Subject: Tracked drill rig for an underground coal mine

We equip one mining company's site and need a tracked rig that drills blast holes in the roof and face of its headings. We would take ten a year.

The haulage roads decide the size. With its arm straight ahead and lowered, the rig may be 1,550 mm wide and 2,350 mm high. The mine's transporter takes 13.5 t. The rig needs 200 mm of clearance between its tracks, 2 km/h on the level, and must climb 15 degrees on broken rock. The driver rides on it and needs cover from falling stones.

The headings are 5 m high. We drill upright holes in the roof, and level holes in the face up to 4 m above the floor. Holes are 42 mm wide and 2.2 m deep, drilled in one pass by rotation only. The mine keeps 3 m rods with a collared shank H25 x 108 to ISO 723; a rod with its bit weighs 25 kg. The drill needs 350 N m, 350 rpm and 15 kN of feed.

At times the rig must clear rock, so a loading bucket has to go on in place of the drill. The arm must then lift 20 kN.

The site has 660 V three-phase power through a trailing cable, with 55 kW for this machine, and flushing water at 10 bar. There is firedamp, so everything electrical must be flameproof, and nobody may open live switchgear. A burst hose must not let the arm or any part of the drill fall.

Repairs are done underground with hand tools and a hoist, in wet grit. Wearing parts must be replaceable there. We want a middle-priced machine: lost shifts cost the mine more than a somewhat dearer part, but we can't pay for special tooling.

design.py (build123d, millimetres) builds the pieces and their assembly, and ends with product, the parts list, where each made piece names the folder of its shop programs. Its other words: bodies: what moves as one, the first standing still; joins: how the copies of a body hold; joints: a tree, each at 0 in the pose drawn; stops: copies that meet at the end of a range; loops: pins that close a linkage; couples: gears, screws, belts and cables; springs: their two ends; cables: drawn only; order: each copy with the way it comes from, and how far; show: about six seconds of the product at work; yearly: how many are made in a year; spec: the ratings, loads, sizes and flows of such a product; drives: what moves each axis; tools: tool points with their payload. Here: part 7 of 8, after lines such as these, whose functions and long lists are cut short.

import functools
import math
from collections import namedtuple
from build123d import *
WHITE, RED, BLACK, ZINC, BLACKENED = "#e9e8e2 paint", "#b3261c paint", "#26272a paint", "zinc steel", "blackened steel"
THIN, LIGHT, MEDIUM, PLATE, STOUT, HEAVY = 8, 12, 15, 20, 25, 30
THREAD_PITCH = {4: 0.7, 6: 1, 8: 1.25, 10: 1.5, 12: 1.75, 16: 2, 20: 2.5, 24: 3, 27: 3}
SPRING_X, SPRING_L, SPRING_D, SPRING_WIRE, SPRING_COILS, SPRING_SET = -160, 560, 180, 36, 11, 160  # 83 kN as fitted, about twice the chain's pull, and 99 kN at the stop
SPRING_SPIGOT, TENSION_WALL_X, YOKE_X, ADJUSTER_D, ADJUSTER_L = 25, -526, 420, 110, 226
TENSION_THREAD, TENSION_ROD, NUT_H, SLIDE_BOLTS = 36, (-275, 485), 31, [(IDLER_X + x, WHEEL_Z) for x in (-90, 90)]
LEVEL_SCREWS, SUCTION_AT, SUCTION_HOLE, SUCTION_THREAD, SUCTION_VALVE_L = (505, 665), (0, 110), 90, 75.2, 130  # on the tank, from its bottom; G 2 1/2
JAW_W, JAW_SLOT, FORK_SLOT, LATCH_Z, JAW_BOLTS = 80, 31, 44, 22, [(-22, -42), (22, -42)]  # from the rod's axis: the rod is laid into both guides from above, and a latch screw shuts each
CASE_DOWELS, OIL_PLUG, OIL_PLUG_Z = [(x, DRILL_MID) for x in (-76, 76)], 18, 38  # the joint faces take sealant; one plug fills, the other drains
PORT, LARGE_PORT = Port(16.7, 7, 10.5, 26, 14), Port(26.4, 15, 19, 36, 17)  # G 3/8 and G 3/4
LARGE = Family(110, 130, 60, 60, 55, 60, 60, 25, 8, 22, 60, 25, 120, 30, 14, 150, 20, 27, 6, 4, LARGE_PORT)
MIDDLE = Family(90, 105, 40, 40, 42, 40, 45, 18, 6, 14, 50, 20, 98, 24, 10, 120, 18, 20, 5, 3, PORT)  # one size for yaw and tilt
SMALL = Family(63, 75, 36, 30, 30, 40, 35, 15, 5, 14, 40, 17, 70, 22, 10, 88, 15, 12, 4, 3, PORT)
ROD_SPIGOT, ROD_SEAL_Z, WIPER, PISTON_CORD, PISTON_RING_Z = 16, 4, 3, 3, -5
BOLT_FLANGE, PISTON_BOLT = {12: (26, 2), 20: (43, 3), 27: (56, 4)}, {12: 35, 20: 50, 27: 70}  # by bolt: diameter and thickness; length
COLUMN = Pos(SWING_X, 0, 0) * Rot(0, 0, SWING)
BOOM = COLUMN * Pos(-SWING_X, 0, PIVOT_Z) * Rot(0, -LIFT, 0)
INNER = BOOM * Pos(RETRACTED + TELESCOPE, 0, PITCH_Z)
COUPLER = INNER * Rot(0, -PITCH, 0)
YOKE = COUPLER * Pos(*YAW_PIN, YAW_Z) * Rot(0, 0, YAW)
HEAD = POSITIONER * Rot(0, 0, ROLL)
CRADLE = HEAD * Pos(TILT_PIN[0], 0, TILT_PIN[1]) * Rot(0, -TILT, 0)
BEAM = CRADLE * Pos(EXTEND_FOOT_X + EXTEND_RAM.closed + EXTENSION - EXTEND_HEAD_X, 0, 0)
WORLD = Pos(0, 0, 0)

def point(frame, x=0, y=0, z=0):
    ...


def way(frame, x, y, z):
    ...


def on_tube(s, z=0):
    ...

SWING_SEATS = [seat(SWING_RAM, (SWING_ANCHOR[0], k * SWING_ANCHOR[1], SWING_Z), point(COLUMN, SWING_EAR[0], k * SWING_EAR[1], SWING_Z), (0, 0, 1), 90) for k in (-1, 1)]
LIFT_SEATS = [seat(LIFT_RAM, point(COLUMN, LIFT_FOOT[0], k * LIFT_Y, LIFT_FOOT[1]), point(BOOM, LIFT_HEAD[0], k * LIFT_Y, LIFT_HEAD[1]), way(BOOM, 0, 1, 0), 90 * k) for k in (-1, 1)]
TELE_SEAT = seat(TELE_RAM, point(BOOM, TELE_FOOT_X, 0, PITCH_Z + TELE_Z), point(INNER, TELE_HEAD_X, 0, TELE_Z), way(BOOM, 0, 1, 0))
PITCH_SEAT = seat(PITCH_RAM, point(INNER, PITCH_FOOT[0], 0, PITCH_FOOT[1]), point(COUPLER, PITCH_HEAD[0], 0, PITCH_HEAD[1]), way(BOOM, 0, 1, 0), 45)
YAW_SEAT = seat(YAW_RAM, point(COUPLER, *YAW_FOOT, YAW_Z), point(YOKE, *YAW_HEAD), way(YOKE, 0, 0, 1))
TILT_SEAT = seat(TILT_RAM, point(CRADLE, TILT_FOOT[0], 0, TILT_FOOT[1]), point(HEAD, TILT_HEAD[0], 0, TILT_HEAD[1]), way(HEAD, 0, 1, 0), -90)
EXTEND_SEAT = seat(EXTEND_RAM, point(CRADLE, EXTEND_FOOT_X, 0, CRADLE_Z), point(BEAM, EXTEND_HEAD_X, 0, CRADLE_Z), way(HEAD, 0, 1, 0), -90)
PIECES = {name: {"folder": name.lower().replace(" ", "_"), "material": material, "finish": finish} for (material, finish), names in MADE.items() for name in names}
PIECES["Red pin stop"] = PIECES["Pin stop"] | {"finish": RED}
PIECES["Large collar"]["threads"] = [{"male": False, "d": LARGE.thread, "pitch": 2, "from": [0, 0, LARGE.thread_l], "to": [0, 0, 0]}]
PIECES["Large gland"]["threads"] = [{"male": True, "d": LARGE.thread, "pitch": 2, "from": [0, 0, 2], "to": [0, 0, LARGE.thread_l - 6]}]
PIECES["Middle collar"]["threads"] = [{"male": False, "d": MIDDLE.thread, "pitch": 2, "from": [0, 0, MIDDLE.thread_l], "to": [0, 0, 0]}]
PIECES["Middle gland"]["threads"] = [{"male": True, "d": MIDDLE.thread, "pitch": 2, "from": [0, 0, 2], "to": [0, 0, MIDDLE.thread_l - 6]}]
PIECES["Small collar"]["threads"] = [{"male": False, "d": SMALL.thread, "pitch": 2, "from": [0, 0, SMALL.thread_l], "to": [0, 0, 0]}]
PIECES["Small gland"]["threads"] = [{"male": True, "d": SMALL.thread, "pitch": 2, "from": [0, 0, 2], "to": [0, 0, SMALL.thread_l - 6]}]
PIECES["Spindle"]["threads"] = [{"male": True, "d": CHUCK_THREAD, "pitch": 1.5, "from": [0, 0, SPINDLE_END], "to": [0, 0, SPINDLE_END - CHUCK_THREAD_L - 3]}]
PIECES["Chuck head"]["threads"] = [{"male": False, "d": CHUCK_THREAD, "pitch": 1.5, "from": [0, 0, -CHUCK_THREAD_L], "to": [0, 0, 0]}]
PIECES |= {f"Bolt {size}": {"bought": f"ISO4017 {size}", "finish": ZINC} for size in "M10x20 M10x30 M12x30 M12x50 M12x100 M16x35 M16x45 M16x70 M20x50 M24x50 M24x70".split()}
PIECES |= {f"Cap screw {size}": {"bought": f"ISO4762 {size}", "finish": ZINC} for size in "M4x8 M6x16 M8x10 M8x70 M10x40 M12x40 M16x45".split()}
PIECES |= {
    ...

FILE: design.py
    "Roller shim 40": {"bought": "support ring 40 x 50 x 2.5, hardened, DIN 988", "material": "steel", "finish": "steel", "grams": 14},
    "Roller shim 60": {"bought": "support ring 60 x 75 x 3, hardened, DIN 988", "material": "steel", "finish": "steel", "grams": 37},
    "Track adjuster": {"bought": "grease track adjuster, ram 70, stroke 100, with fill and relief valve, stud and socket M36", "material": "steel", "finish": BLACK, "grams": 17000,
        "threads": [{"male": True, "d": TENSION_THREAD, "pitch": 4, "from": [0, 0, TENSION_WALL_X + 5], "to": [0, 0, TENSION_WALL_X - NUT_H - 3]},
                    {"male": False, "d": TENSION_THREAD, "pitch": 4, "from": [0, 0, SPRING_X - PLATE - NUT_H], "to": [0, 0, TENSION_ROD[0] - 2]}]},
    "Suction valve": {"bought": "lockable suction ball valve DN63, 2.5 inch BSPP, with a strainer that comes out with it", "material": "steel", "finish": ZINC, "grams": 5200,
        "threads": [{"male": True, "d": SUCTION_THREAD, "pitch": 2.309, "from": [0, 0, 0], "to": [0, 0, -25]}]},
    "Drain plug": {"bought": "magnetic screw plug DIN908 G3/4 with its sealing ring", "material": "steel", "finish": ZINC, "grams": 75,
        "threads": [{"male": True, "d": LARGE_PORT.thread, "pitch": 1.814, "from": [0, 0, 0], "to": [0, 0, -12]}]},
    "Cover gasket": {"bought": "oil-resistant flat gasket 490 x 270 x 2, NBR, cut to the cover", "material": "rubber NBR", "finish": "black rubber", "grams": 120},
    "Banjo bolt": {"bought": "hollow screw M10 x 30 for the oil level glass, with its sealing rings", "material": "steel", "finish": ZINC, "grams": 22,
        "threads": [{"male": True, "d": 10, "pitch": 1.5, "from": [0, 0, -15], "to": [0, 0, -30]}]},
    "Dowel 20x40": {"bought": "ISO2338 20x40"},
    "Front seal": {"bought": "pressure lip seal 48 x 68 x 10, NBR, 10 bar", "material": "rubber NBR", "finish": "black rubber", "grams": 32},
    "Shank seal": {"bought": "flushing seal for an H25 shank, 10 x 25 x 14, NBR", "material": "rubber NBR", "finish": "black rubber", "grams": 7},
    "Keeper ring": {"bought": "rubber retaining ring 70 x 78 x 24, NBR", "material": "rubber NBR", "finish": "black rubber", "grams": 28},
    "Dowel 12x45": {"bought": "hardened dowel pin 12 m6 x 45, steel, ISO 8734", "material": "steel", "finish": "ground steel", "grams": 39},
    "Oil plug": {"bought": "screw plug DIN908 M18x1.5 with its sealing ring", "material": "steel", "finish": ZINC, "grams": 33,
        "threads": [{"male": True, "d": OIL_PLUG, "pitch": 1.5, "from": [0, 0, 0], "to": [0, 0, -12]}]},
    "Latch screw": {"bought": "tommy screw M12 x 80 with a plain hardened shank and a fixed bar", "material": "steel", "finish": BLACKENED, "grams": 195,
        "threads": [{"male": True, "d": 12, "pitch": 1.75, "from": [0, 0, 25 - JAW_W], "to": [0, 0, -JAW_W]}]},
    "Nut M12": {"bought": "ISO4032 M12"},
    "Nut M16": {"bought": "ISO4032 M16"},
    "Lock nut M24": {"bought": "ISO4035 M24"},
}
for size, f, grams in (("Large", LARGE, 480), ("Middle", MIDDLE, 190), ("Small", SMALL, 40)):
    PIECES |= {
        f"{size} gland ring": {"bought": f"static gland seal for a {f.bore} bore, NBR with its anti-extrusion rings bonded on, 400 bar", "material": "rubber NBR", "finish": "black rubber", "grams": f.bore // 18},
        f"{size} piston ring": {"bought": f"ORING {f.rod - 1}x{PISTON_CORD}"},
        f"{size} piston bolt": {"bought": f"hexagon flange bolt M{f.screw} x {PISTON_BOLT[f.screw]}, class 10.9", "material": "steel", "finish": BLACKENED, "grams": grams,
            "threads": [{"male": True, "d": f.screw, "pitch": THREAD_PITCH[f.screw], "from": [0, 0, 0], "to": [0, 0, -PISTON_BOLT[f.screw]]}]},
    }

# ---- Order of assembly: each step names its copies, the way they leave their place, and what they are joined to
BODIES, JOINS = {"frame": []}, []


def copies(text):
    """'Pin-1..3; Cap-2,4' as a list of names."""
    names = []
    for name, _, numbers in (item.rpartition("-") for item in text.split("; ")):
        for span in (n.split("..") for n in numbers.split(",")):
            names += [f"{name}-{k}" for k in range(int(span[0]), int(span[-1]) + 1)]
    return names


def put(text, move="", frame=None, body=None, turning=None, turn=None, **joins):
    """move: legs such as '+z 40, -x 300', along the axes of the stage's frame. turning: the body of a bought unit's moving part. turn: the pin that it swings about first, and how far."""
    return text, move, frame, body, turning, turn, joins


def stage(frame, body, *steps):
    order = []
    for step in steps:
        if isinstance(step, list):
            order += step
            continue
        text, move, own_frame, own_body, turning, turn, joins = step
        names = [text] if text.startswith("@") else copies(text)
        if not text.startswith("@"):
            for k, name in enumerate(names):
                BODIES.setdefault(turning if turning and k else own_body or body, []).append(name)
        JOINS.extend([name, other, kind] for kind, others in joins.items() for name in names for other in copies(others))
        legs = [(way(own_frame or frame, *(int(sign + "1") * (axis == a) for a in "xyz")), int(mm)) for (sign, axis), mm in (leg.split() for leg in move.split(", ") if " " in leg)]
        if len(legs) > 1:
            order.append({"put": names, "path": [[round(v * mm, 4) for v in along] for along, mm in legs]})
        else:
            order.append({"put": names, **({"from": legs[0][0], "travel": legs[0][1]} if legs else {"in_place": move} if move else {})})
        if turn:
            order[-1]["turn"] = {"at": point(turn[0]), "axis": way(turn[0], 0, 1, 0), "angle": turn[1]}
    return order


def group(name, frame, body, *steps):
    return [{"group": name, "steps": stage(frame, body, *steps)}]


ORDER = stage(WORLD, "frame",
    stage(WORLD, "frame",
        put("Frame floor-1"),
        put("Frame web-1..3", "+z 10", weld="Frame floor-1"),
        put("King shelf-1", "+z 340", weld="Frame web-2,3"),
        put("Frame side-1", "-y 10", weld="Frame floor-1; Frame web-1..3; King shelf-1"),
        put("Frame side-2", "+y 10", weld="Frame floor-1; Frame web-1..3; King shelf-1"),
        put("Nose plate-1", "+x 30", weld="Frame floor-1; Frame side-1,2"),
        put("Frame bulkhead-1", "-x 10", weld="Frame floor-1; Frame side-1,2"),
        put("Deck-1", "+z 10", weld="Frame web-1..3; Frame side-1,2; Frame bulkhead-1"),
        put("Glacis-1", "+z 260", weld="Frame side-1,2; Nose plate-1; Deck-1"),
        put("King boss-1", "-z 250", weld="King shelf-1"),
        put("King boss-2", "+z 90", weld="Deck-1"),
        put("Rear track pad-1", "-y 10", weld="Frame side-1"),
        put("Rear track pad-2", "+y 10", weld="Frame side-2"),
        put("Front track pad-1", "-y 10", weld="Frame side-1"),
        put("Front track pad-2", "+y 10", weld="Frame side-2"),

        put("Tail track pad-1", "-y 10", weld="Frame side-1"),
        put("Tail track pad-2", "+y 10", weld="Frame side-2"),
        put("Deck doubler-1", "-y 370", weld="Frame side-1; Deck-1"),
        put("Deck doubler-2", "+y 370", weld="Frame side-2; Deck-1"),
        put("Fender liner-1", "-y 370", weld="Frame side-1; Deck-1"),
        put("Fender liner-2", "+y 370", weld="Frame side-2; Deck-1"),
        put("Fender cheek-1", "-y 40", weld="Frame bulkhead-1; Deck-1; Fender liner-1"),
        put("Fender cheek-2", "+y 30", weld="Frame bulkhead-1; Deck-1; Fender liner-2"),
        put("Anchor cheek-1,2", "+z 10", weld="Deck-1"),
        put("Anchor post-1", "+z 220", weld="Deck-1; Anchor cheek-1"),
        put("Anchor post-2", "+z 220", weld="Deck-1; Anchor cheek-2"),
        put("Anchor lug-1", "+x 160", weld="Anchor cheek-1; Anchor post-1"),
        put("Anchor lug-2", "+z 80", weld="Anchor cheek-1; Anchor post-1"),
        put("Anchor lug-3", "+x 160", weld="Anchor cheek-2; Anchor post-2"),
        put("Anchor lug-4", "+z 80", weld="Anchor cheek-2; Anchor post-2"),
        put("Hoop socket-1,2", "+z 10", weld="Deck-1"),
        put("Seat rail-1,2", "+z 10", weld="Deck-1"),
        put("Lashing ring-1", "+x 10", weld="Nose plate-1"),
        put("Short stand post-1", "+z 10", weld="Deck-1"),
        put("Tall stand post-1", "+z 10", weld="Deck-1"),
        put("Long stand rail-1", "-y 40", weld="Short stand post-1; Tall stand post-1"),
        put("Step rail-1", "+z 40", weld="Short stand post-1"),
        put("Stand riser-1", "+z 40", weld="Step rail-1"),
        put("Top stand rail-1", "-y 40", weld="Tall stand post-1; Stand riser-1"),
        put("Top stand rail-2", "+z 40", weld="Tall stand post-1; Stand riser-1"),
        put("Valve shelf-1", "+y 40", weld="Long stand rail-1"),
        put("Gauge plate-1", "-y 30", weld="Tall stand post-1; Stand riser-1; Top stand rail-2"),
        put("King bush-1", "-z 250", press="King boss-1"),
        put("King bush-2", "+z 90", press="King boss-2"),
        group("right track frame", WORLD, "frame",
            put("Inner track plate-1"),
            put("Tension wall-1", "-y 10", weld="Inner track plate-1"),
            put("Track top-1", "+z 100", weld="Inner track plate-1; Tension wall-1"),
            put("Outer track plate-1", "-y 10", weld="Tension wall-1; Track top-1"),
            put("Track flange-1", "-z 10", weld="Outer track plate-1"),
            put("Track flange-2", "+y 40", weld="Inner track plate-1"),
            put("Roller guard-1", "-z 10", weld="Track flange-1"),
            put("Roller guard-2", "+y 60", weld="Track flange-2"),
            put("Chain skid-1,2", "+z 10", weld="Track top-1"),
            put("Lashing ring-2", "-y 10", weld="Outer track plate-1"),
            put("Track gusset-1,3,5,7,9", "-y 40", weld="Outer track plate-1; Track flange-1"),
            put("Window sill-1", "-y 10", weld="Outer track plate-1"),
            put("Guard tie-1..3", "-z 120"),
            put("Bolt M20x50-1..3", "-y 60"),
            put("Bolt M20x50-4..6", "+y 70"),
            group("right roller 1", WORLD, "right roller 1",
                put("Track roller-1"),
                put("Bush 40-1", "-y 60", press="Track roller-1"),
                put("Bush 40-2", "+y 60", press="Track roller-1"),
                put("Roller seal-1", "-y 20", press="Track roller-1"),
                put("Roller seal-2", "+y 20", press="Track roller-1")),
            put("@right roller 1", "-x 10"),
            group("right roller 2", WORLD, "right roller 2",
                put("Track roller-2"),
                put("Bush 40-3", "-y 60", press="Track roller-2"),
                put("Bush 40-4", "+y 60", press="Track roller-2"),
                put("Roller seal-3", "-y 20", press="Track roller-2"),
                put("Roller seal-4", "+y 20", press="Track roller-2")),
            put("@right roller 2", "-z 10"),
            group("right roller 3", WORLD, "right roller 3",
                put("Track roller-3"),
                put("Bush 40-5", "-y 60", press="Track roller-3"),
                put("Bush 40-6", "+y 60", press="Track roller-3"),
                put("Roller seal-5", "-y 20", press="Track roller-3"),
                put("Roller seal-6", "+y 20", press="Track roller-3")),
            put("@right roller 3", "-z 10"),
            group("right roller 4", WORLD, "right roller 4",
                put("Track roller-4"),
                put("Bush 40-7", "-y 60", press="Track roller-4"),
                put("Bush 40-8", "+y 60", press="Track roller-4"),
                put("Roller seal-7", "-y 20", press="Track roller-4"),
                put("Roller seal-8", "+y 20", press="Track roller-4")),
            put("@right roller 4", "-z 10"),
            group("right roller 5", WORLD, "right roller 5",
                put("Track roller-5"),
                put("Bush 40-9", "-y 60", press="Track roller-5"),
                put("Bush 40-10", "+y 60", press="Track roller-5"),
                put("Roller seal-9", "-y 20", press="Track roller-5"),
                put("Roller seal-10", "+y 20", press="Track roller-5")),
            put("@right roller 5", "-z 10"),
            put("Roller block-1", "+y 70"),
            put("Roller block-2", "-z 10"),
            put("Roller block-3", "+y 70"),
            put("Roller block-4", "-z 10"),
            put("Roller block-5", "+y 70"),
            put("Roller block-6", "-y 70"),
            put("Roller block-7", "+y 70"),
            put("Roller block-8", "-y 70"),
            put("Roller block-9", "+y 70"),
            put("Roller block-10", "-y 70"),
            put("Cap screw M12x40-1..4,7..17,19,20", "+z 60"),
            put("Cap screw M12x40-5,6", "+z 60, -y 40"),
            put("Cap screw M12x40-18", "+z 60, +x 10"),
            put("Roller axle-1..5", "-y 320"),
            put("Grease nipple-1..5", "-y 20"),
            put("Pin cap 40-1..5", "+y 10"),
            put("Bolt M10x20-1..5", "+y 30")),
        put("@right track frame", "-y 310"),
        group("left track frame", WORLD, "frame",
            put("Inner track plate-2"),
            put("Tension wall-2", "+y 10", weld="Inner track plate-2"),
            put("Track top-2", "+z 100", weld="Inner track plate-2; Tension wall-2"),
            put("Outer track plate-2", "+y 10", weld="Tension wall-2; Track top-2"),
            put("Track flange-3", "-y 40", weld="Inner track plate-2"),
            put("Track flange-4", "-z 10", weld="Outer track plate-2"),
            put("Roller guard-3", "-y 60", weld="Track flange-3"),
            put("Roller guard-4", "-z 10", weld="Track flange-4"),
            put("Chain skid-3,4", "+z 10", weld="Track top-2"),
            put("Lashing ring-3", "+y 10", weld="Outer track plate-2"),
            put("Track gusset-2,4,6,8,10", "+y 40", weld="Outer track plate-2; Track flange-4"),
            put("Window sill-2", "+y 10", weld="Outer track plate-2"),
            put("Guard tie-4..6", "-z 120"),
            put("Bolt M20x50-7..9", "-y 60"),
            put("Bolt M20x50-10..12", "+y 60"),
            group("left roller 1", WORLD, "left roller 1",
                put("Track roller-6"),
                put("Bush 40-11", "-y 60", press="Track roller-6"),
                put("Bush 40-12", "+y 60", press="Track roller-6"),
                put("Roller seal-11", "-y 20", press="Track roller-6"),
                put("Roller seal-12", "+y 20", press="Track roller-6")),
            put("@left roller 1", "-x 10"),
            group("left roller 2", WORLD, "left roller 2",
                put("Track roller-7"),
                put("Bush 40-13", "-y 60", press="Track roller-7"),
                put("Bush 40-14", "+y 60", press="Track roller-7"),
                put("Roller seal-13", "-y 20", press="Track roller-7"),
                put("Roller seal-14", "+y 20", press="Track roller-7")),
            put("@left roller 2", "-z 10"),
            group("left roller 3", WORLD, "left roller 3",
                put("Track roller-8"),
                put("Bush 40-15", "-y 60", press="Track roller-8"),
                put("Bush 40-16", "+y 60", press="Track roller-8"),
                put("Roller seal-15", "-y 20", press="Track roller-8"),
                put("Roller seal-16", "+y 20", press="Track roller-8")),
            put("@left roller 3", "-z 10"),
            group("left roller 4", WORLD, "left roller 4",
                put("Track roller-9"),
                put("Bush 40-17", "-y 60", press="Track roller-9"),
                put("Bush 40-18", "+y 60", press="Track roller-9"),
                put("Roller seal-17", "-y 20", press="Track roller-9"),
                put("Roller seal-18", "+y 20", press="Track roller-9")),
            put("@left roller 4", "-z 10"),
            group("left roller 5", WORLD, "left roller 5",
                put("Track roller-10"),
                put("Bush 40-19", "-y 60", press="Track roller-10"),
                put("Bush 40-20", "+y 60", press="Track roller-10"),
                put("Roller seal-19", "-y 20", press="Track roller-10"),
                put("Roller seal-20", "+y 20", press="Track roller-10")),
            put("@left roller 5", "-z 10"),
            put("Roller block-11", "-z 10"),
            put("Roller block-12", "-y 70"),
            put("Roller block-13", "-z 10"),
            put("Roller block-14", "-y 70"),
            put("Roller block-15", "+y 70"),
            put("Roller block-16", "-y 70"),
            put("Roller block-17", "+y 70"),
            put("Roller block-18", "-y 70"),
            put("Roller block-19", "+y 70"),
            put("Roller block-20", "-y 70"),
            put("Cap screw M12x40-21..26,29..39", "+z 60"),
            put("Cap screw M12x40-27,28", "+z 60, +y 40"),
            put("Cap screw M12x40-40", "+z 60, +x 10"),
            put("Roller axle-6..10", "+y 320"),
            put("Grease nipple-6..10", "+y 20"),
            put("Pin cap 40-6..10", "-y 10"),
            put("Bolt M10x20-6..10", "-y 30")),
        put("@left track frame", "+y 310"),
        put("Bolt M24x70-1..10", "-y 110"),
        put("Bolt M24x70-11..20", "+y 110"),
        put("Travel motor-1; Travel hub-1", "-y 490", turning="right sprocket"),
        put("Travel motor-2; Travel hub-2", "+y 500", turning="left sprocket"),
        put("Bolt M16x45-1..8", "-y 80"),
        put("Bolt M16x45-9..16", "+y 80"),
        put("Sprocket-1", "-y 210", body="right sprocket"),
        put("Sprocket-2", "+y 210", body="left sprocket"),
        put("Bolt M16x70-1..8", "-y 100", body="right sprocket"),
        put("Bolt M16x70-9..16", "+y 100", body="left sprocket"),
        group("right tensioner", WORLD, "right idler yoke",
            put("Yoke bridge-1"),
            put("Yoke arm-1,2", "+x 10", weld="Yoke bridge-1"),
            put("Yoke slide-1", "-y 10", weld="Yoke arm-1"),
            put("Yoke slide-2", "+y 10", weld="Yoke arm-2"),
            put("Yoke seat-1", "-x 10", weld="Yoke bridge-1"),
            put("Tension rod-1", "-x 100", body="frame"),
            put("Tension nut-1", "+x 50", body="frame"),
            put("Recoil spring-1", "-x 810", body="frame"),
            put("Spring seat-1", "-x 260", body="frame"),
            put("Tension nut-3", "-x 110", body="frame"),
            put("Track adjuster-1", "-x 80", body="frame"),
            group("right idler", WORLD, "right idler",
                put("Idler hub-1"),
                put("Idler web-1", "-y 120", weld="Idler hub-1"),
                put("Idler tread-1", "-y 70", weld="Idler web-1"),
                put("Idler tread-2", "+y 70", weld="Idler web-1"),
                put("Bush 60-1", "-y 80", press="Idler hub-1"),
                put("Bush 60-2", "+y 80", press="Idler hub-1"),
                put("Idler seal-1", "-y 20", press="Idler hub-1"),
                put("Idler seal-2", "+y 20", press="Idler hub-1")),
            put("@right idler", "+z 150"),
            put("Idler axle-1", "-y 270"),
            put("Axle keeper-1", "+y 10"),
            put("Bolt M16x35-1,2", "+y 50")),
        put("@right tensioner", "+x 1560"),
        group("left tensioner", WORLD, "left idler yoke",
            put("Yoke bridge-2"),
            put("Yoke arm-3,4", "+x 10", weld="Yoke bridge-2"),
            put("Yoke slide-3", "-y 10", weld="Yoke arm-3"),
            put("Yoke slide-4", "+y 10", weld="Yoke arm-4"),
            put("Yoke seat-2", "-x 10", weld="Yoke bridge-2"),
            put("Tension rod-2", "-x 100", body="frame"),
            put("Tension nut-2", "+x 50", body="frame"),
            put("Recoil spring-2", "-x 810", body="frame"),
            put("Spring seat-2", "-x 260", body="frame"),
            put("Tension nut-4", "-x 110", body="frame"),
            put("Track adjuster-2", "-x 80", body="frame"),
            group("left idler", WORLD, "left idler",
                put("Idler hub-2"),
                put("Idler web-2", "-y 120", weld="Idler hub-2"),
                put("Idler tread-3", "-y 70", weld="Idler web-2"),
                put("Idler tread-4", "+y 70", weld="Idler web-2"),
                put("Bush 60-3", "-y 80", press="Idler hub-2"),
                put("Bush 60-4", "+y 80", press="Idler hub-2"),
                put("Idler seal-3", "-y 20", press="Idler hub-2"),
                put("Idler seal-4", "+y 20", press="Idler hub-2")),
            put("@left idler", "+z 150"),
            put("Idler axle-2", "-y 270"),
            put("Axle keeper-2", "-y 10"),
            put("Bolt M16x35-3,4", "-y 40")),
        put("@left tensioner", "+x 1560"),
        put("Tension nut-5,6", "-x 36, -z 300"),
        put("Slide cover-1", "+x 490", body="right idler yoke"),
        put("Slide cover-2", "+x 490", body="left idler yoke"),
        put("Bolt M16x35-5,6", "-y 50", body="right idler yoke"),
        put("Bolt M16x35-7,8", "+y 50", body="left idler yoke"),
        put("Grease nipple-11", "-y 30", body="right idler yoke"),
        put("Grease nipple-12", "+y 30", body="left idler yoke"),
        put("Track cover-1", "-y 10"),
        put("Track cover-2", "+y 10"),
        put("Bolt M12x30-1,2", "-y 40"),
        put("Bolt M12x30-3,4", "+y 40"),
        put("Track-1,2", "wound"),
        group("rear body", WORLD, "frame",
            put("Body floor-1"),
            put("Body front-1", "+x 30", weld="Body floor-1"),
            put("Body wall-1", "-y 10", weld="Body floor-1; Body front-1"),
            put("Body wall-2", "+y 10", weld="Body floor-1; Body front-1"),
            put("Motor bed-1", "+z 760", weld="Body wall-1,2"),
            put("Body back-1", "+z 750", weld="Body wall-1,2"),
            put("Starter wall-1", "+z 10", weld="Motor bed-1"),
            put("Roof ledge-1", "+z 50", weld="Body front-1; Body wall-1; Body back-1"),
            put("Roof ledge-2", "+z 50", weld="Body front-1; Body wall-2; Body back-1"),
            put("Side plate pad-1", "-y 10", weld="Body wall-1"),
            put("Toe boss-1", "+y 10", weld="Body wall-1"),
            put("Toe boss-2", "-y 10", weld="Body wall-2"),
            put("Side plate pad-2", "+y 10", weld="Body wall-2")),
        put("@rear body", "-x 300"),
        put("Bolt M24x50-1..8", "-x 80, +z 190"),
        put("Grommet-1", "+x 40"),
        put("Bolt M16x35-9,10", "+x 50"),
        put("Hose union-1", "-x 70"),
        put("Nut M22-1", "+x 40, +z 10"),
        group("right side plate", WORLD, "frame",
            put("Right side plate-1"),
            put("Sprocket guard-1", "+y 70", weld="Right side plate-1")),
        put("@right side plate", "-y 70"),
        group("left side plate", WORLD, "frame",
            put("Left side plate-1"),
            put("Sprocket guard-2", "-y 70", weld="Left side plate-1")),
        put("@left side plate", "+y 70"),
        put("Countersunk screw M20x60-1..4", "-y 70"),
        put("Countersunk screw M20x60-5..8", "+y 80"),
        put("Countersunk screw M20x60-9..12", "-y 70"),
        put("Countersunk screw M20x60-13..16", "+y 70"),
        group("tank", WORLD, "frame",
            put("Tank shell-1"),
            put("Tank side-1", "+y 10", weld="Tank shell-1"),
            put("Tank baffle-1", "-x 370", weld="Tank shell-1; Tank side-1"),
            put("Tank end-1", "-x 10", weld="Tank shell-1; Tank side-1"),
            put("Tank end-2", "+x 10", weld="Tank shell-1; Tank side-1"),
            put("Tank lid-1", "+z 10", weld="Tank shell-1; Tank side-1; Tank end-1,2"),
            put("Tank skid-1,2", "-z 10", weld="Tank shell-1"),
            put("Suction port-1", "+y 80", weld="Tank side-1"),
            put("Level pad-1", "-y 10", weld="Tank shell-1"),
            put("Large port-1", "-z 20", weld="Tank shell-1"),
            put("Drain plug-1", "-z 30"),
            put("Suction valve-1", "+y 200"),
            put("Cover gasket-1", "+z 10"),
            put("Cleaning cover-1", "+z 10"),
            put("Bolt M10x20-11..22", "+z 30"),
            put("Return filter-1", "+z 340"),
            put("Bolt M10x30-1..4", "+z 60"),
            put("Filler-1", "+z 150"),
            put("Bolt M10x20-23..26", "+z 50")),
        put("@tank", "+y 20, +z 230"),
        put("Bolt M16x45-17..20", "-z 60"),
        put("Level glass-1", "-y 70"),
        put("Banjo bolt-1,2", "-y 60"),
        group("power pack", WORLD, "frame",
            put("Pump motor-1; Motor rotor-1", turning="pump shaft"),
            put("Motor rail-1,2", "-z 60"),
            put("Bolt M16x70-17..20", "-z 100"),
            put("Nut M16-1", "+z 20, -y 200"),
            put("Nut M16-2", "+z 20, +y 120"),
            put("Nut M16-3", "+z 20, -y 200"),
            put("Nut M16-4", "+z 20, +y 120"),
            put("Coupling-1", "+x 100", body="pump shaft", press="Motor rotor-1"),
            group("bell housing", WORLD, "frame",
                put("Spigot ring-1"),
                put("Bell flange-1", "+x 10", weld="Spigot ring-1"),
                put("Bell tube-1", "+x 10", weld="Bell flange-1"),
                put("Pump plate-1", "+x 10", weld="Bell tube-1")),
            put("@bell housing", "+x 220"),
            put("Bolt M16x70-21..28", "+x 80"),
            put("Nut M16-5..7", "-x 820"),
            put("Nut M16-8", "-x 20, -y 150"),
            put("Nut M16-9", "-x 820"),
            put("Nut M16-10,11", "-x 20, -z 70"),
            put("Nut M16-12", "-x 820"),
            put("Pump-1; Pump shaft-1", "+x 90", turning="pump shaft"),
            put("Cap screw M12x40-41,44", "+x 44, +y 40"),
            put("Cap screw M12x40-42,43", "+x 44, -y 40")),
        put("@power pack", "+z 620"),
        put("Bolt M16x45-21..24", "+z 70"),
        group("starter", WORLD, "frame",
            put("Starter back-1"),
            put("Starter case-1", "-y 10", weld="Starter back-1"),
            put("Starter flange-1", "-y 10", weld="Starter case-1"),
            put("Switch boss-1", "-x 10", weld="Starter case-1"),
            put("Hinge lug-1,2", "+x 10", weld="Starter flange-1"),
            put("Hinge lug-5", "+z 10", weld="Starter flange-1"),
            put("Cap screw M8x10-1", "-x 20"),
            put("Contactor-1", "-y 300"),
            put("Control supply-1", "-y 300"),
            put("Isolator-1; Isolator hub-1", "-y 300", turning="isolator handle"),
            put("Cap screw M6x16-1..6", "-y 50"),
            put("Board post-1..5", "-y 50"),
            put("Control board-1", "-y 290"),
            put("Cap screw M4x8-1..5", "-y 40"),
            put("Cable gland-1,2", "-x 20"),
            put("Cable gland-3", "+x 20"),
            put("Earth lug-1", "-y 300"),
            put("Earth lug-2", "+x 60"),
            put("Cap screw M8x10-2", "-y 40"),
            put("Cap screw M8x10-3", "-y 20, +x 10"),
            group("isolator handle", WORLD, "isolator handle",
                put("Isolator handle-1"),
                put("Interlock cam-1", "+x 290", weld="Isolator handle-1")),
            put("@isolator handle", "-x 280"),
            put("Cap screw M6x16-7", "-y 50", body="isolator handle")),
        put("@starter", "-y 400"),
        put("Bolt M16x45-25..28", "-y 70"),
        put("Earth lug-3", "+z 40"),
        put("Cap screw M8x10-4", "-y 40"),
        group("starter door", WORLD, "frame",
            put("Starter door-1"),
            put("Interlock plate-1", "-y 10", weld="Starter door-1"),
            put("Interlock bar-1", "+y 10", weld="Interlock plate-1"),
            put("Interlock stud-1..3", "-y 20", weld="Starter door-1"),
            put("Hinge lug-3,4,6", "-y 10", weld="Starter door-1"),
            put("Rating plate-1", "-y 10", weld="Starter door-1"),
            put("Warning plate-1,2", "-y 10", weld="Starter door-1"),
            put("Door handle-1", "-y 10", weld="Starter door-1")),
        put("@starter door", "-y 300"),
        put("Bolt M12x30-5..16", "-y 60"),
        put("Cap screw M12x40-45,46", "+z 40, -y 100"),
        put("Nut M12-1,2", "-z 20, -y 100"),
        put("Supply socket-1; Supply plug-1", "-x 10"),
        put("Bolt M12x30-17..20", "-x 60"),
        put("Cable gland-4", "+x 40"),
        group("front roof", WORLD, "frame",
            put("Front roof-1"),
            put("Hoop socket-3,4", "+z 10", weld="Front roof-1")),
        put("@front roof", "+z 50"),
        group("rear roof", WORLD, "frame",
            put("Rear roof-1"),
            put("Lid post-1..4", "+z 10", weld="Rear roof-1"),
            put("Tail lug-1,2", "+z 10", weld="Rear roof-1"),
            put("Oil cooler-1", "-z 10"),
            put("Cap screw M12x40-47..50", "+z 50")),
        put("@rear roof", "+z 30"),
        put("Bolt M12x30-21..30", "+z 40"),
        put("Filter hatch-1", "+z 10"),
        put("Bolt M10x20-27,28", "+z 30"),
        group("cooler lid", WORLD, "frame",
            put("Cooler lid-1"),
            put("Lid rib-1..5", "+z 10", weld="Cooler lid-1")),
        put("@cooler lid", "+z 20"),
        put("Bolt M12x30-31..34", "+z 40"),
        put("Vent panel-1", "+y 10"),
        put("Bolt M12x30-35..38", "+y 40"),
        put("Thrust ring-1", "+z 20")),
    stage(COLUMN, "column",
        group("column", COLUMN, "column",
            put("Column base-1"),
            put("King post-1", "-z 60", weld="Column base-1"),
            put("Column web-1..3", "+z 10", weld="Column base-1"),
            put("Column cheek-1,2", "+z 90", weld="Column base-1; Column web-1..3"),
            put("Column deck-1", "+z 530", weld="King post-1; Column web-2,3; Column cheek-1,2"),
            put("Trunnion boss-1", "-y 10", weld="Column cheek-1"),
            put("Trunnion boss-2", "+y 10", weld="Column cheek-2"),
            put("Toe boss-3", "-y 10", weld="Column cheek-1"),
            put("Toe boss-4", "+y 10", weld="Column cheek-2"),
            put("Toe lug-1,2", "+z 10", weld="Column base-1"),
            put("Swing ear-1", "-y 10", weld="Column cheek-1"),
            put("Swing ear-2", "+y 10", weld="Column cheek-2"),
            put("Swing ear-3", "-y 10", weld="Column cheek-1"),
            put("Swing ear-4", "+y 10", weld="Column cheek-2")),
        put("@column", "+z 430"),
        put("King keeper-1", "-z 400"),
        put("Bolt M20x50-13..16", "-z 90"),
        put("Button nipple-1", "+z 20"),
        put("Button nipple-2", "-z 40"),
        group("right swing cylinder", SWING_SEATS[0].foot, "right swing barrel",
            put("Swing tube-1"),
            put("Large base-1", "-z 50", weld="Swing tube-1"),
            put("Large collar-1", "+z 40", weld="Swing tube-1"),
            put("Large eye-1", "-z 40", weld="Large base-1"),
            put("Large port-2,3", "+x 20", on_tube(SWING_SEATS[0]), weld="Swing tube-1"),
            put("Bush 60-5", "-y 70", press="Large eye-1"),
            put("Load valve-5", "+x 30", on_tube(SWING_SEATS[0])),
            group("right swing rod", SWING_SEATS[0].foot, "right swing rod",
                put("Swing rod-1"),
                put("Large eye-2", "+z 40", weld="Swing rod-1"),
                put("Bush 60-6", "-y 70", press="Large eye-2"),
                group("right swing gland", SWING_SEATS[0].foot, "right swing barrel",
                    put("Large gland-1"),
                    put("Large rod seal-1", "+z 50"),
                    put("Large wiper-1", "+z 20"),
                    put("Large gland ring-1", "-z 50")),
                put("@right swing gland", "-z 490"),
                group("right swing piston", SWING_SEATS[0].foot, "right swing rod",
                    put("Large piston-1"),
                    put("Large piston ring-1", "+z 20"),
                    put("Large piston seal-1", "+z 40")),
                put("@right swing piston", "-z 40"),
                put("Large piston bolt-1", "-z 110")),
            put("@right swing rod", "+z 510")),
        put("@right swing cylinder", "+y 150, -x 300, +z 390"),
        group("left swing cylinder", SWING_SEATS[1].foot, "left swing barrel",
            put("Swing tube-2"),
            put("Large base-2", "-z 50", weld="Swing tube-2"),
            put("Large collar-2", "+z 40", weld="Swing tube-2"),
            put("Large eye-3", "-z 40", weld="Large base-2"),
            put("Large port-4,5", "+x 20", on_tube(SWING_SEATS[1]), weld="Swing tube-2"),
            put("Bush 60-7", "-y 70", press="Large eye-3"),
            put("Load valve-6", "+x 30", on_tube(SWING_SEATS[1])),
            group("left swing rod", SWING_SEATS[1].foot, "left swing rod",
                put("Swing rod-2"),
                put("Large eye-4", "+z 40", weld="Swing rod-2"),
                put("Bush 60-8", "-y 70", press="Large eye-4"),
                group("left swing gland", SWING_SEATS[1].foot, "left swing barrel",
                    put("Large gland-2"),
                    put("Large rod seal-2", "+z 50"),
                    put("Large wiper-2", "+z 20"),
                    put("Large gland ring-2", "-z 50")),
                put("@left swing gland", "-z 140"),
                group("left swing piston", SWING_SEATS[1].foot, "left swing rod",
                    put("Large piston-2"),
                    put("Large piston ring-2", "+z 20"),
                    put("Large piston seal-2", "+z 40")),
                put("@left swing piston", "-z 40"),
                put("Large piston bolt-2", "-z 110")),
            put("@left swing rod", "+z 160")),
        put("@left swing cylinder", "+x 20, -y 150, +z 900", frame=WORLD, turn=(SWING_SEATS[1].foot, 17)),
        put("Short flanged pin-1,2", "+z 130"),
        put("Grease nipple-13,14", "+z 20"),
        put("Bolt M10x30-5..8", "+z 40")),
    stage(WORLD, "frame",
        put("Short flanged pin-3,4", "+z 130"),
        put("Angled nipple-1,2", "+z 20"),
        put("Bolt M10x30-9..12", "+z 40")),
    stage(BOOM, "boom",
        group("boom", BOOM, "boom",
            put("Boom bottom-1"),
            put("Boom side-1", "-y 10", weld="Boom bottom-1"),
            put("Boom side-2", "+y 10", weld="Boom bottom-1"),
            put("Boom belly-1", "-z 110", weld="Boom side-1,2"),
            put("Boom tail-1", "-x 50", weld="Boom side-1,2"),
            put("Tail fork-1,2", "+x 10", weld="Boom tail-1"),
            put("Pin stop-11", "-y 10", weld="Tail fork-1"),
            put("Boom top-1", "+z 30", weld="Boom side-1,2; Boom tail-1"),
            put("Pivot boss-1", "-y 60", weld="Boom side-1"),
            put("Pivot boss-2", "+y 60", weld="Boom side-2"),
            put("Lift boss-1", "-y 10", weld="Boom side-1"),
            put("Lift boss-2", "+y 10", weld="Boom side-2"),
            put("Cage shelf-1", "-y 10", weld="Boom side-1"),
            put("Cage shelf-2", "+y 10", weld="Boom side-2"),
            put("Cage shelf-3", "-y 10", weld="Boom side-1"),
            put("Cage shelf-4", "+y 10", weld="Boom side-2"),
            put("Cage end-1", "-y 120", weld="Boom side-1; Cage shelf-1,3"),
            put("Cage end-2", "+y 120", weld="Boom side-2; Cage shelf-2,4"),
            put("Cage web-1", "-y 120", weld="Boom side-1; Cage shelf-1,3"),
            put("Cage web-2", "+y 120", weld="Boom side-2; Cage shelf-2,4"),
            put("Cage web-3", "-y 120", weld="Boom side-1; Cage shelf-1,3"),
            put("Cage web-4", "+y 120", weld="Boom side-2; Cage shelf-2,4"),
            put("Cage web-5", "-y 120", weld="Boom side-1; Cage shelf-1,3"),
            put("Cage web-6", "+y 120", weld="Boom side-2; Cage shelf-2,4"),
            put("Cage web-7", "-y 120", weld="Boom side-1; Cage shelf-1,3"),
            put("Cage web-8", "+y 120", weld="Boom side-2; Cage shelf-2,4"),
            put("Upper cage rib-1", "-y 120", weld="Boom side-1; Cage shelf-3"),
            put("Upper cage rib-2", "+y 120", weld="Boom side-2; Cage shelf-4"),
            put("Upper cage rib-3", "-y 120", weld="Boom side-1; Cage shelf-3"),
            put("Upper cage rib-4", "+y 120", weld="Boom side-2; Cage shelf-4"),
            put("Lower cage rib-1", "-y 120", weld="Boom side-1; Cage shelf-1"),
            put("Lower cage rib-2", "+y 120", weld="Boom side-2; Cage shelf-2"),
            put("Lower cage rib-3", "-y 120", weld="Boom side-1; Cage shelf-1"),
            put("Lower cage rib-4", "+y 120", weld="Boom side-2; Cage shelf-2"),
            put("Lug rib-1", "-y 120", weld="Boom side-1; Cage shelf-3"),
            put("Lug rib-2", "+y 120", weld="Boom side-2; Cage shelf-4"),
            put("Lift lug-1", "-x 10", weld="Lug rib-1"),
            put("Lift lug-2", "-x 10", weld="Lug rib-2"),
            put("Lug cap-1", "+z 30", weld="Boom side-1; Lug rib-1; Lift lug-1"),
            put("Lug cap-2", "+z 30", weld="Boom side-2; Lug rib-2; Lift lug-2"),
            put("Hose hoop-1", "+z 10", weld="Lug cap-1"),
            put("Hose hoop-2", "+z 10", weld="Lug cap-2"),
            put("Mouth plate-1", "+x 10", weld="Boom bottom-1; Boom side-1,2; Boom top-1; Cage shelf-1..4"),
            put("Pin stop-1,2", "-z 10", weld="Cage shelf-1"),
            put("Pin stop-3,4", "-z 10", weld="Cage shelf-2"),
            put("Pin stop-5..8", "-y 10", weld="Boom side-1"),
            put("Trunnion bush-1", "-y 60", press="Pivot boss-1"),
            put("Trunnion bush-2", "+y 60", press="Pivot boss-2"),
            group("boom roller 2", BOOM, "boom",
                put("Boom roller-2"),
                put("Bush 60-11", "-y 70", press="Boom roller-2"),
                put("Bush 60-12", "+y 70", press="Boom roller-2")),
            put("@boom roller 2", "-x 1015, -z 700"),
            put("Roller shim 60-2,6", "-x 1015, -z 700"),
            group("boom roller 1", BOOM, "boom",
                put("Boom roller-1"),
                put("Bush 60-9", "-y 70", press="Boom roller-1"),
                put("Bush 60-10", "+y 70", press="Boom roller-1")),
            put("@boom roller 1", "-x 242, -z 700"),
            put("Roller shim 60-1,5", "-x 242, -z 700"),
            group("boom roller 4", BOOM, "boom",
                put("Boom roller-4"),
                put("Bush 60-15", "-y 70", press="Boom roller-4"),
                put("Bush 60-16", "+y 70", press="Boom roller-4")),
            put("@boom roller 4", "-x 990, -z 300"),
            put("Roller shim 60-4,8", "-x 990, -z 300"),
            group("boom roller 3", BOOM, "boom",
                put("Boom roller-3"),
                put("Bush 60-13", "-y 70", press="Boom roller-3"),
                put("Bush 60-14", "+y 70", press="Boom roller-3")),
            put("@boom roller 3", "-x 255, -z 300"),
            put("Roller shim 60-3,7", "-x 255, -z 300"),
            group("side roller 1", BOOM, "boom",
                put("Side roller-1"),
                put("Bush 40-21", "-z 50", press="Side roller-1"),
                put("Bush 40-22", "+z 50", press="Side roller-1")),
            put("@side roller 1", "-y 110"),
            group("side roller 2", BOOM, "boom",
                put("Side roller-2"),
                put("Bush 40-23", "-z 50", press="Side roller-2"),
                put("Bush 40-24", "+z 50", press="Side roller-2")),
            put("@side roller 2", "-y 110"),
            group("side roller 3", BOOM, "boom",
                put("Side roller-3"),
                put("Bush 40-25", "-z 50", press="Side roller-3"),
                put("Bush 40-26", "+z 50", press="Side roller-3")),
            put("@side roller 3", "+y 110"),
            group("side roller 4", BOOM, "boom",
                put("Side roller-4"),
                put("Bush 40-27", "-z 50", press="Side roller-4"),
                put("Bush 40-28", "+z 50", press="Side roller-4")),
            put("@side roller 4", "+y 110"),
            put("Roller shim 40-1..4", "-y 110"),
            put("Roller shim 40-5..8", "+y 110"),
            put("Side roller pin-1..4", "-z 140"),
            put("Grease nipple-15..18", "-z 20"),
            put("Pin cap 40-11", "+z 20, -x 10"),
            put("Pin cap 40-12,14", "+z 10"),
            put("Pin cap 40-13", "+z 20, +y 10"),
            put("Bolt M10x20-29", "+z 40, -x 10"),
            put("Bolt M10x20-30,32", "+z 40"),
            put("Bolt M10x20-31", "+z 40, +y 10"),
            put("Roller pin-1..4", "-y 400"),
            put("Grease nipple-19..22", "-y 20"),
            put("Pin cap 60-1..4", "+y 10"),
            put("Bolt M16x35-11..14", "+y 50"),
            group("inner boom", INNER, "inner boom",
                put("Inner floor-1"),
                put("Cylinder fork-1,2", "+z 10", weld="Inner floor-1"),
                put("Pin stop-9,10", "-y 10", weld="Cylinder fork-1"),
                put("Inner top-1", "+z 10", weld="Cylinder fork-1,2"),
                put("Inner side-1", "-y 10", weld="Inner floor-1; Inner top-1"),
                put("Inner side-2", "+y 10", weld="Inner floor-1; Inner top-1"),
                put("Head plate-1", "-y 10", weld="Inner side-1"),
                put("Head plate-2", "+y 10", weld="Inner side-2"),
                put("Head boss-1", "-y 10", weld="Head plate-1"),
                put("Head boss-2", "+y 10", weld="Head plate-2"),
                put("Rear hood-1", "+z 80", weld="Head plate-1,2"),
                put("Top hood-1", "+z 60", weld="Head plate-1,2; Rear hood-1"),
                put("Chin plate-1", "-z 40", weld="Head plate-1,2"),
                put("Bush 80-1", "-y 80", press="Head plate-1; Head boss-1"),
                put("Bush 80-2", "+y 80", press="Head plate-2; Head boss-2"),
                group("pitch cylinder", PITCH_SEAT.foot, "pitch barrel",
                    put("Pitch tube-1"),
                    put("Large base-3", "-z 50", weld="Pitch tube-1"),
                    put("Large collar-3", "+z 40", weld="Pitch tube-1"),
                    put("Large eye-5", "-z 40", weld="Large base-3"),
                    put("Large port-6,7", "+x 20", on_tube(PITCH_SEAT), weld="Pitch tube-1"),
                    put("Bush 60-17", "-y 80", press="Large eye-5"),
                    put("Load valve-1", "+x 30", on_tube(PITCH_SEAT)),
                    group("pitch rod", PITCH_SEAT.foot, "pitch rod",
                        put("Pitch rod-1"),
                        put("Large eye-6", "+z 40", weld="Pitch rod-1"),
                        put("Bush 60-18", "-y 80", press="Large eye-6"),
                        group("pitch gland", PITCH_SEAT.foot, "pitch barrel",
                            put("Large gland-3"),
                            put("Large rod seal-3", "+z 50"),
                            put("Large wiper-3", "+z 20"),
                            put("Large gland ring-3", "-z 50")),
                        put("@pitch gland", "-z 140"),
                        group("pitch piston", PITCH_SEAT.foot, "pitch rod",
                            put("Large piston-3"),
                            put("Large piston ring-3", "+z 20"),
                            put("Large piston seal-3", "+z 40")),
                        put("@pitch piston", "-z 40"),
                        put("Large piston bolt-3", "-z 110")),
                    put("@pitch rod", "+z 170")),
                put("@pitch cylinder", "+x 10"),
                group("telescope cylinder", TELE_SEAT.foot, "boom",
                    put("Tele tube-1"),
                    put("Large base-4", "-z 50", weld="Tele tube-1"),
                    put("Large collar-4", "+z 40", weld="Tele tube-1"),
                    put("Large eye-7", "-z 40", weld="Large base-4"),
                    put("Large port-8,9", "+x 20", on_tube(TELE_SEAT), weld="Tele tube-1"),
                    put("Bush 60-19", "-y 80", press="Large eye-7"),
                    put("Load valve-2", "+x 30", on_tube(TELE_SEAT)),
                    group("telescope rod", TELE_SEAT.foot, "inner boom",
                        put("Tele rod-1"),
                        put("Large eye-8", "+z 40", weld="Tele rod-1"),
                        put("Bush 60-20", "-y 80", press="Large eye-8"),
                        group("telescope gland", TELE_SEAT.foot, "boom",
                            put("Large gland-4"),
                            put("Large rod seal-4", "+z 50"),
                            put("Large wiper-4", "+z 20"),
                            put("Large gland ring-4", "-z 50")),
                        put("@telescope gland", "-z 170"),
                        group("telescope piston", TELE_SEAT.foot, "inner boom",
                            put("Large piston-4"),
                            put("Large piston ring-4", "+z 20"),
                            put("Large piston seal-4", "+z 40")),
                        put("@telescope piston", "-z 40"),
                        put("Large piston bolt-4", "-z 110")),
                    put("@telescope rod", "+z 200")),
                put("@telescope cylinder", "-x 10"),
                put("Fork pin-1,2", "-y 150"),
                put("Grease nipple-23,24", "-y 80"),
                put("Pin cap 60-5,6", "+y 40"),
                put("Bolt M16x35-15,16", "+y 70")),
            put("@inner boom", "+x 2100"),
            put("Fork pin-3", "-y 150"),
            put("Grease nipple-25", "-y 140"),
            put("Pin cap 60-7", "+y 40"),
            put("Bolt M16x35-17", "+y 70"),
            put("Boom manifold-1; Diverter knob-1", "+z 20"),
            put("Cap screw M12x40-51..54", "+z 70")),
        put("@boom", "+z 700")),
    stage(COLUMN, "column",
        put("Trunnion-1", "-y 200, +x 10"),
        put("Trunnion-2", "+y 170"),
        put("Button nipple-3", "-y 20"),
        put("Button nipple-4", "+y 20"),
        put("Bolt M16x45-29..36", "-y 70"),
        put("Bolt M16x45-37..44", "+y 70"),
        group("right lift cylinder", LIFT_SEATS[0].foot, "right lift barrel",
            put("Lift tube-1"),
            put("Large base-5", "-z 50", weld="Lift tube-1"),
            put("Large collar-5", "+z 40", weld="Lift tube-1"),
            put("Large eye-9", "-z 40", weld="Large base-5"),
            put("Large port-10,11", "+x 20", on_tube(LIFT_SEATS[0]), weld="Lift tube-1"),
            put("Bush 60-21", "-y 80", press="Large eye-9"),
            put("Load valve-3", "+x 30", on_tube(LIFT_SEATS[0])),
            group("right lift rod", LIFT_SEATS[0].foot, "right lift rod",
                put("Lift rod-1"),
                put("Large eye-10", "+z 40", weld="Lift rod-1"),
                put("Bush 60-22", "-y 80", press="Large eye-10"),
                group("right lift gland", LIFT_SEATS[0].foot, "right lift barrel",
                    put("Large gland-5"),
                    put("Large rod seal-5", "+z 50"),
                    put("Large wiper-5", "+z 20"),
                    put("Large gland ring-5", "-z 50")),
                put("@right lift gland", "-z 200"),
                group("right lift piston", LIFT_SEATS[0].foot, "right lift rod",
                    put("Large piston-5"),
                    put("Large piston ring-5", "+z 20"),
                    put("Large piston seal-5", "+z 40")),
                put("@right lift piston", "-z 40"),
                put("Large piston bolt-5", "-z 110")),
            put("@right lift rod", "+z 230")),
        put("@right lift cylinder", "-x 160, +z 100, -y 100", frame=LIFT_SEATS[0].foot),
        group("left lift cylinder", LIFT_SEATS[1].foot, "left lift barrel",
            put("Lift tube-2"),
            put("Large base-6", "-z 50", weld="Lift tube-2"),
            put("Large collar-6", "+z 40", weld="Lift tube-2"),
            put("Large eye-11", "-z 40", weld="Large base-6"),
            put("Large port-12,13", "+x 20", on_tube(LIFT_SEATS[1]), weld="Lift tube-2"),
            put("Bush 60-23", "-y 80", press="Large eye-11"),
            put("Load valve-4", "+x 30", on_tube(LIFT_SEATS[1])),
            group("left lift rod", LIFT_SEATS[1].foot, "left lift rod",
                put("Lift rod-2"),
                put("Large eye-12", "+z 40", weld="Lift rod-2"),
                put("Bush 60-24", "-y 80", press="Large eye-12"),
                group("left lift gland", LIFT_SEATS[1].foot, "left lift barrel",
                    put("Large gland-6"),
                    put("Large rod seal-6", "+z 50"),
                    put("Large wiper-6", "+z 20"),
                    put("Large gland ring-6", "-z 50")),
                put("@left lift gland", "-z 200"),
                group("left lift piston", LIFT_SEATS[1].foot, "left lift rod",
                    put("Large piston-6"),
                    put("Large piston ring-6", "+z 20"),
                    put("Large piston seal-6", "+z 40")),
                put("@left lift piston", "-z 40"),
                put("Large piston bolt-6", "-z 110")),
            put("@left lift rod", "+z 230")),
        put("@left lift cylinder", "-x 160, +z 100, +y 100", frame=LIFT_SEATS[1].foot),
        put("Long flanged pin-1", "-y 190"),
        put("Long flanged pin-2", "+y 190"),
        put("Grease nipple-26", "-y 20"),
        put("Grease nipple-27", "+y 20"),
        put("Bolt M10x30-13,14", "-y 50"),
        put("Bolt M10x30-15,16", "+y 50")),
    stage(BOOM, "boom",
        put("Long flanged pin-3", "-y 180"),
        put("Long flanged pin-4", "+y 180"),
        put("Grease nipple-28", "-y 20"),
        put("Grease nipple-29", "+y 20"),
        put("Bolt M10x30-17,18", "-y 50"),
        put("Bolt M10x30-19,20", "+y 50")),
    stage(COUPLER, "coupler",
        group("coupler", COUPLER, "coupler",
            put("Coupler wall-1"),
            put("Coupler lug-1,2", "-x 10", weld="Coupler wall-1"),
            put("Red pin stop-2", "-y 10", weld="Coupler lug-1"),
            put("Coupler rib-1,2", "-x 10", weld="Coupler wall-1"),
            put("Coupler side-1", "-y 10", weld="Coupler wall-1"),
            put("Coupler side-2", "+y 10", weld="Coupler wall-1"),
            put("Coupler boss-1", "-y 10", weld="Coupler side-1"),
            put("Coupler boss-2", "+y 10", weld="Coupler side-2"),
            put("Red pin stop-1", "-y 10", weld="Coupler boss-1"),
            put("Coupler bar-1", "+z 60", weld="Coupler side-1,2"),
            put("Coupler bar-2", "+x 40", weld="Coupler side-1,2")),
        put("@coupler", "+x 40"),
        put("Pitch pin-1", "-y 570"),
        put("Grease nipple-30", "-y 20"),
        put("Grease nipple-31", "+y 20"),
        put("Pin cap 80-1", "+y 20"),
        put("Bolt M16x35-18", "+y 50"),
        put("Fork pin-4", "-y 140, -x 10"),
        put("Grease nipple-32", "-y 20"),
        put("Pin cap 60-8", "+y 20, -x 10"),
        put("Bolt M16x35-19", "+y 70"),
        group("module base", COUPLER, "coupler",
            put("Module wall-1"),
            put("Right module cheek-1", "-y 10", weld="Module wall-1"),
            put("Left module cheek-1", "+y 10", weld="Module wall-1"),
            put("Lock boss-1,2", "-y 60", weld="Right module cheek-1"),
            put("Lock boss-3,4", "+y 60", weld="Left module cheek-1"),
            put("Module ear-1", "+x 100", weld="Module wall-1; Right module cheek-1; Left module cheek-1"),
            put("Module ear-2", "+z 80", weld="Module wall-1; Right module cheek-1; Left module cheek-1"),
            put("Inner ear-1,2", "+x 10", weld="Module wall-1"),
            put("Ear web-1", "+x 420", weld="Module wall-1; Module ear-1; Inner ear-1"),
            put("Ear web-2", "+x 420", weld="Module wall-1; Module ear-2; Inner ear-2"),
            put("Ear boss-1", "-z 10", weld="Module ear-1"),
            put("Ear boss-2", "+z 10", weld="Module ear-2"),
            put("Module horn-1", "+y 60", weld="Left module cheek-1"),
            put("Yaw fork-1,2", "+y 60", weld="Left module cheek-1"),
            put("Red pin stop-3", "-z 10", weld="Yaw fork-1")),
        put("@module base", "+z 10"),
        put("Lock pin-1,2", "-y 640"),
        put("Pin cap 60-9,10", "+y 30"),
        put("Bolt M16x35-20,21", "+y 60"),
        put("Lock nut M24-1,2", "+x 10"),
        put("Bolt M24x50-9,10", "+x 60"),
        group("yoke", YOKE, "yoke",
            put("Yoke plate-1"),
            put("Yoke cheek-1,2", "-x 10", weld="Yoke plate-1"),
            put("Yoke boss-1", "-x 170", weld="Yoke cheek-1"),
            put("Yoke boss-2", "-x 170", weld="Yoke cheek-2"),
            put("Yoke wall-1", "-y 50", weld="Yoke plate-1; Yoke cheek-1,2"),
            put("Lever wall-1", "+y 60", weld="Yoke plate-1; Yoke cheek-1,2"),
            put("Yaw lever-1,2", "+y 30", weld="Yoke plate-1; Lever wall-1"),
            put("Red pin stop-4", "-z 10", weld="Yaw lever-1"),
            put("Bush 60-25", "-z 80", press="Yoke cheek-1; Yoke boss-1"),
            put("Bush 60-26", "+z 80", press="Yoke cheek-2; Yoke boss-2"),
            put("Positioner-1; Positioner shaft-1", "+x 180", turning="head"),
            put("Dowel 20x40-1..4", "-x 60", press="Yoke plate-1"),
            put("Bolt M16x45-45..56", "-x 80")),
        put("@yoke", "-y 10"),
        put("Yaw washer-1,2", "-y 260"),
        put("Long flanged pin-5", "-z 180"),
        put("Long flanged pin-6", "+z 180"),
        put("Grease nipple-33", "-z 20"),
        put("Grease nipple-34", "+z 20"),
        put("Bolt M10x30-21,22", "-z 50"),
        put("Bolt M10x30-23,24", "+z 50"),
        group("yaw cylinder", YAW_SEAT.foot, "yaw barrel",
            put("Yaw tube-1"),
            put("Middle base-1", "-z 40", weld="Yaw tube-1"),
            put("Middle collar-1", "+z 30", weld="Yaw tube-1"),
            put("Middle eye-1", "-z 40", weld="Middle base-1"),
            put("Port-1", "+x 20", weld="Yaw tube-1"),
            put("Port-2", "+x 30", weld="Yaw tube-1; Middle collar-1"),
            put("Bush 40-29", "-y 60", press="Middle eye-1"),
            put("Small load valve-1", "+x 30", on_tube(YAW_SEAT)),
            group("yaw rod", YAW_SEAT.foot, "yaw rod",
                put("Yaw rod-1"),
                put("Middle eye-2", "+z 40", weld="Yaw rod-1"),
                put("Bush 40-30", "-y 60", press="Middle eye-2"),
                group("yaw gland", YAW_SEAT.foot, "yaw barrel",
                    put("Middle gland-1"),
                    put("Middle rod seal-1", "+z 50"),
                    put("Middle wiper-1", "+z 20"),
                    put("Middle gland ring-1", "-z 50")),
                put("@yaw gland", "-z 250"),
                group("yaw piston", YAW_SEAT.foot, "yaw rod",
                    put("Middle piston-1"),
                    put("Middle piston ring-1", "+z 20"),
                    put("Middle piston seal-1", "+z 40")),
                put("@yaw piston", "-z 40"),
                put("Middle piston bolt-1", "-z 110")),
            put("@yaw rod", "+z 270")),
        put("@yaw cylinder", "+y 120"),
        put("Yaw fork pin-1", "-z 120"),
        put("Grease nipple-35", "-z 20"),
        put("Pin cap 40-15", "+z 10"),
        put("Bolt M10x20-33", "+z 40")),
    stage(YOKE, "yoke",
        put("Yaw fork pin-2", "-z 110"),
        put("Grease nipple-36", "-z 20"),
        put("Pin cap 40-16", "+z 10"),
        put("Bolt M10x20-34", "+z 40")),
    stage(HEAD, "head",
        put("Dowel 20x40-5..8", "+z 30", press="Positioner shaft-1"),
        group("head", HEAD, "head",
            put("Head base-1"),
            put("Head side-1", "-y 80", weld="Head base-1"),
            put("Head side-2", "+y 80", weld="Head base-1"),
            put("Head bridge-1", "+z 120", weld="Head base-1; Head side-1,2"),
            put("Head top-1", "+z 30", weld="Head side-1,2; Head bridge-1"),
            put("Head bridge-2", "+z 30", weld="Head side-1,2"),
            put("Eye boss-1", "-z 90", weld="Head side-1"),
            put("Eye boss-2", "-z 90", weld="Head side-2"),
            put("Pin stop-12,13", "-y 10", weld="Head side-1")),
        put("@head", "+z 110"),
        put("Cap screw M16x45-1..12", "+z 60"),
        group("cradle", CRADLE, "cradle",
            put("Cradle tube-1"),
            put("Tilt lug-1,2", "-z 10", weld="Cradle tube-1"),
            put("Tilt hub-1", "-y 170", weld="Tilt lug-1,2"),
            put("Cradle lug-1", "-y 10", weld="Cradle tube-1"),
            put("Cradle lug-2", "+y 10", weld="Cradle tube-1"),
            put("Pin stop-14", "-y 10", weld="Cradle lug-1"),
            put("Tilt boss-1", "-z 90", weld="Cradle lug-1"),
            put("Tilt boss-2", "-z 90", weld="Cradle lug-2"),
            put("Pin boss-1", "-y 60", weld="Cradle tube-1"),
            put("Pin boss-2", "+y 60", weld="Cradle tube-1"),
            put("Cradle steady-1", "+x 40", weld="Cradle tube-1"),
            put("Shoe pad-1,2", "+z 10", weld="Cradle tube-1"),
            put("Selector block-1", "-y 10"),
            put("Cap screw M8x70-1..4", "-y 90"),
            put("Bush 60-27", "-y 70", press="Tilt hub-1"),
            put("Bush 60-28", "+y 70", press="Tilt hub-1"),
            group("extension cylinder", EXTEND_SEAT.foot, "cradle",
                put("Extend tube-1"),
                put("Small base-1", "-z 30", weld="Extend tube-1"),
                put("Small collar-1", "+z 30", weld="Extend tube-1"),
                put("Small eye-1", "-z 40", weld="Small base-1"),
                put("Port-3", "-y 20", weld="Extend tube-1"),
                put("Port-4", "-y 30", weld="Extend tube-1; Small collar-1"),
                put("Bush 30-1", "-y 60", press="Small eye-1"),
                group("extension rod", EXTEND_SEAT.foot, "beam",
                    put("Extend rod-1"),
                    put("Small eye-2", "+z 40", weld="Extend rod-1"),
                    put("Bush 30-2", "-y 60", press="Small eye-2"),
                    group("extension gland", EXTEND_SEAT.foot, "cradle",
                        put("Small gland-1"),
                        put("Small rod seal-1", "+z 50"),
                        put("Small wiper-1", "+z 20"),
                        put("Small gland ring-1", "-z 50")),
                    put("@extension gland", "-z 100"),
                    group("extension piston", EXTEND_SEAT.foot, "beam",
                        put("Small piston-1"),
                        put("Small piston ring-1", "+z 20"),
                        put("Small piston seal-1", "+z 40")),
                    put("@extension piston", "-z 40"),
                    put("Small piston bolt-1", "-z 110")),
                put("@extension rod", "+z 110")),
            put("@extension cylinder", "+x 1450"),
            put("Tube pin-1", "-y 160"),
            put("Grease nipple-37", "-y 20"),
            put("Pin cap 30-1", "+y 10"),
            put("Bolt M10x20-35", "+y 40")),
        put("@cradle", "-x 160"),
        put("Tilt pin-1", "-y 270"),
        put("Grease nipple-38", "-y 20"),
        put("Pin cap 60-11", "+y 10"),

        put("Bolt M16x35-22", "+y 50"),
        group("tilt cylinder", TILT_SEAT.foot, "tilt barrel",
            put("Tilt tube-1"),
            put("Middle base-2", "-z 40", weld="Tilt tube-1"),
            put("Middle collar-2", "+z 30", weld="Tilt tube-1"),
            put("Middle eye-3", "-z 40", weld="Middle base-2"),
            put("Port-5", "-y 20", weld="Tilt tube-1"),
            put("Port-6", "-y 30", weld="Tilt tube-1; Middle collar-2"),
            put("Bush 40-31", "-y 60", press="Middle eye-3"),
            put("Small load valve-2", "+x 30", on_tube(TILT_SEAT)),
            group("tilt rod", TILT_SEAT.foot, "tilt rod",
                put("Tilt rod-1"),
                put("Middle eye-4", "+z 40", weld="Tilt rod-1"),
                put("Bush 40-32", "-y 60", press="Middle eye-4"),
                group("tilt gland", TILT_SEAT.foot, "tilt barrel",
                    put("Middle gland-2"),
                    put("Middle rod seal-2", "+z 50"),
                    put("Middle wiper-2", "+z 20"),
                    put("Middle gland ring-2", "-z 50")),
                put("@tilt gland", "-z 130"),
                group("tilt piston", TILT_SEAT.foot, "tilt rod",
                    put("Middle piston-2"),
                    put("Middle piston ring-2", "+z 20"),
                    put("Middle piston seal-2", "+z 40")),
                put("@tilt piston", "-z 40"),
                put("Middle piston bolt-2", "-z 110")),
            put("@tilt rod", "+z 150")),
        put("@tilt cylinder", "-z 100, +y 10"),
        put("Tilt rod pin-1", "-y 270"),
        put("Grease nipple-39", "-y 20"),
        put("Pin cap 40-17", "+y 10"),
        put("Bolt M10x20-36", "+y 40")),
    stage(CRADLE, "cradle",
        put("Tilt foot pin-1", "-y 200"),
        put("Grease nipple-40", "-y 20"),
        put("Pin cap 40-18", "+y 10"),
        put("Bolt M10x20-37", "+y 40"),
        group("feed", BEAM, "beam",
            put("Beam-1"),
            put("Rail-1", "-y 10", weld="Beam-1"),
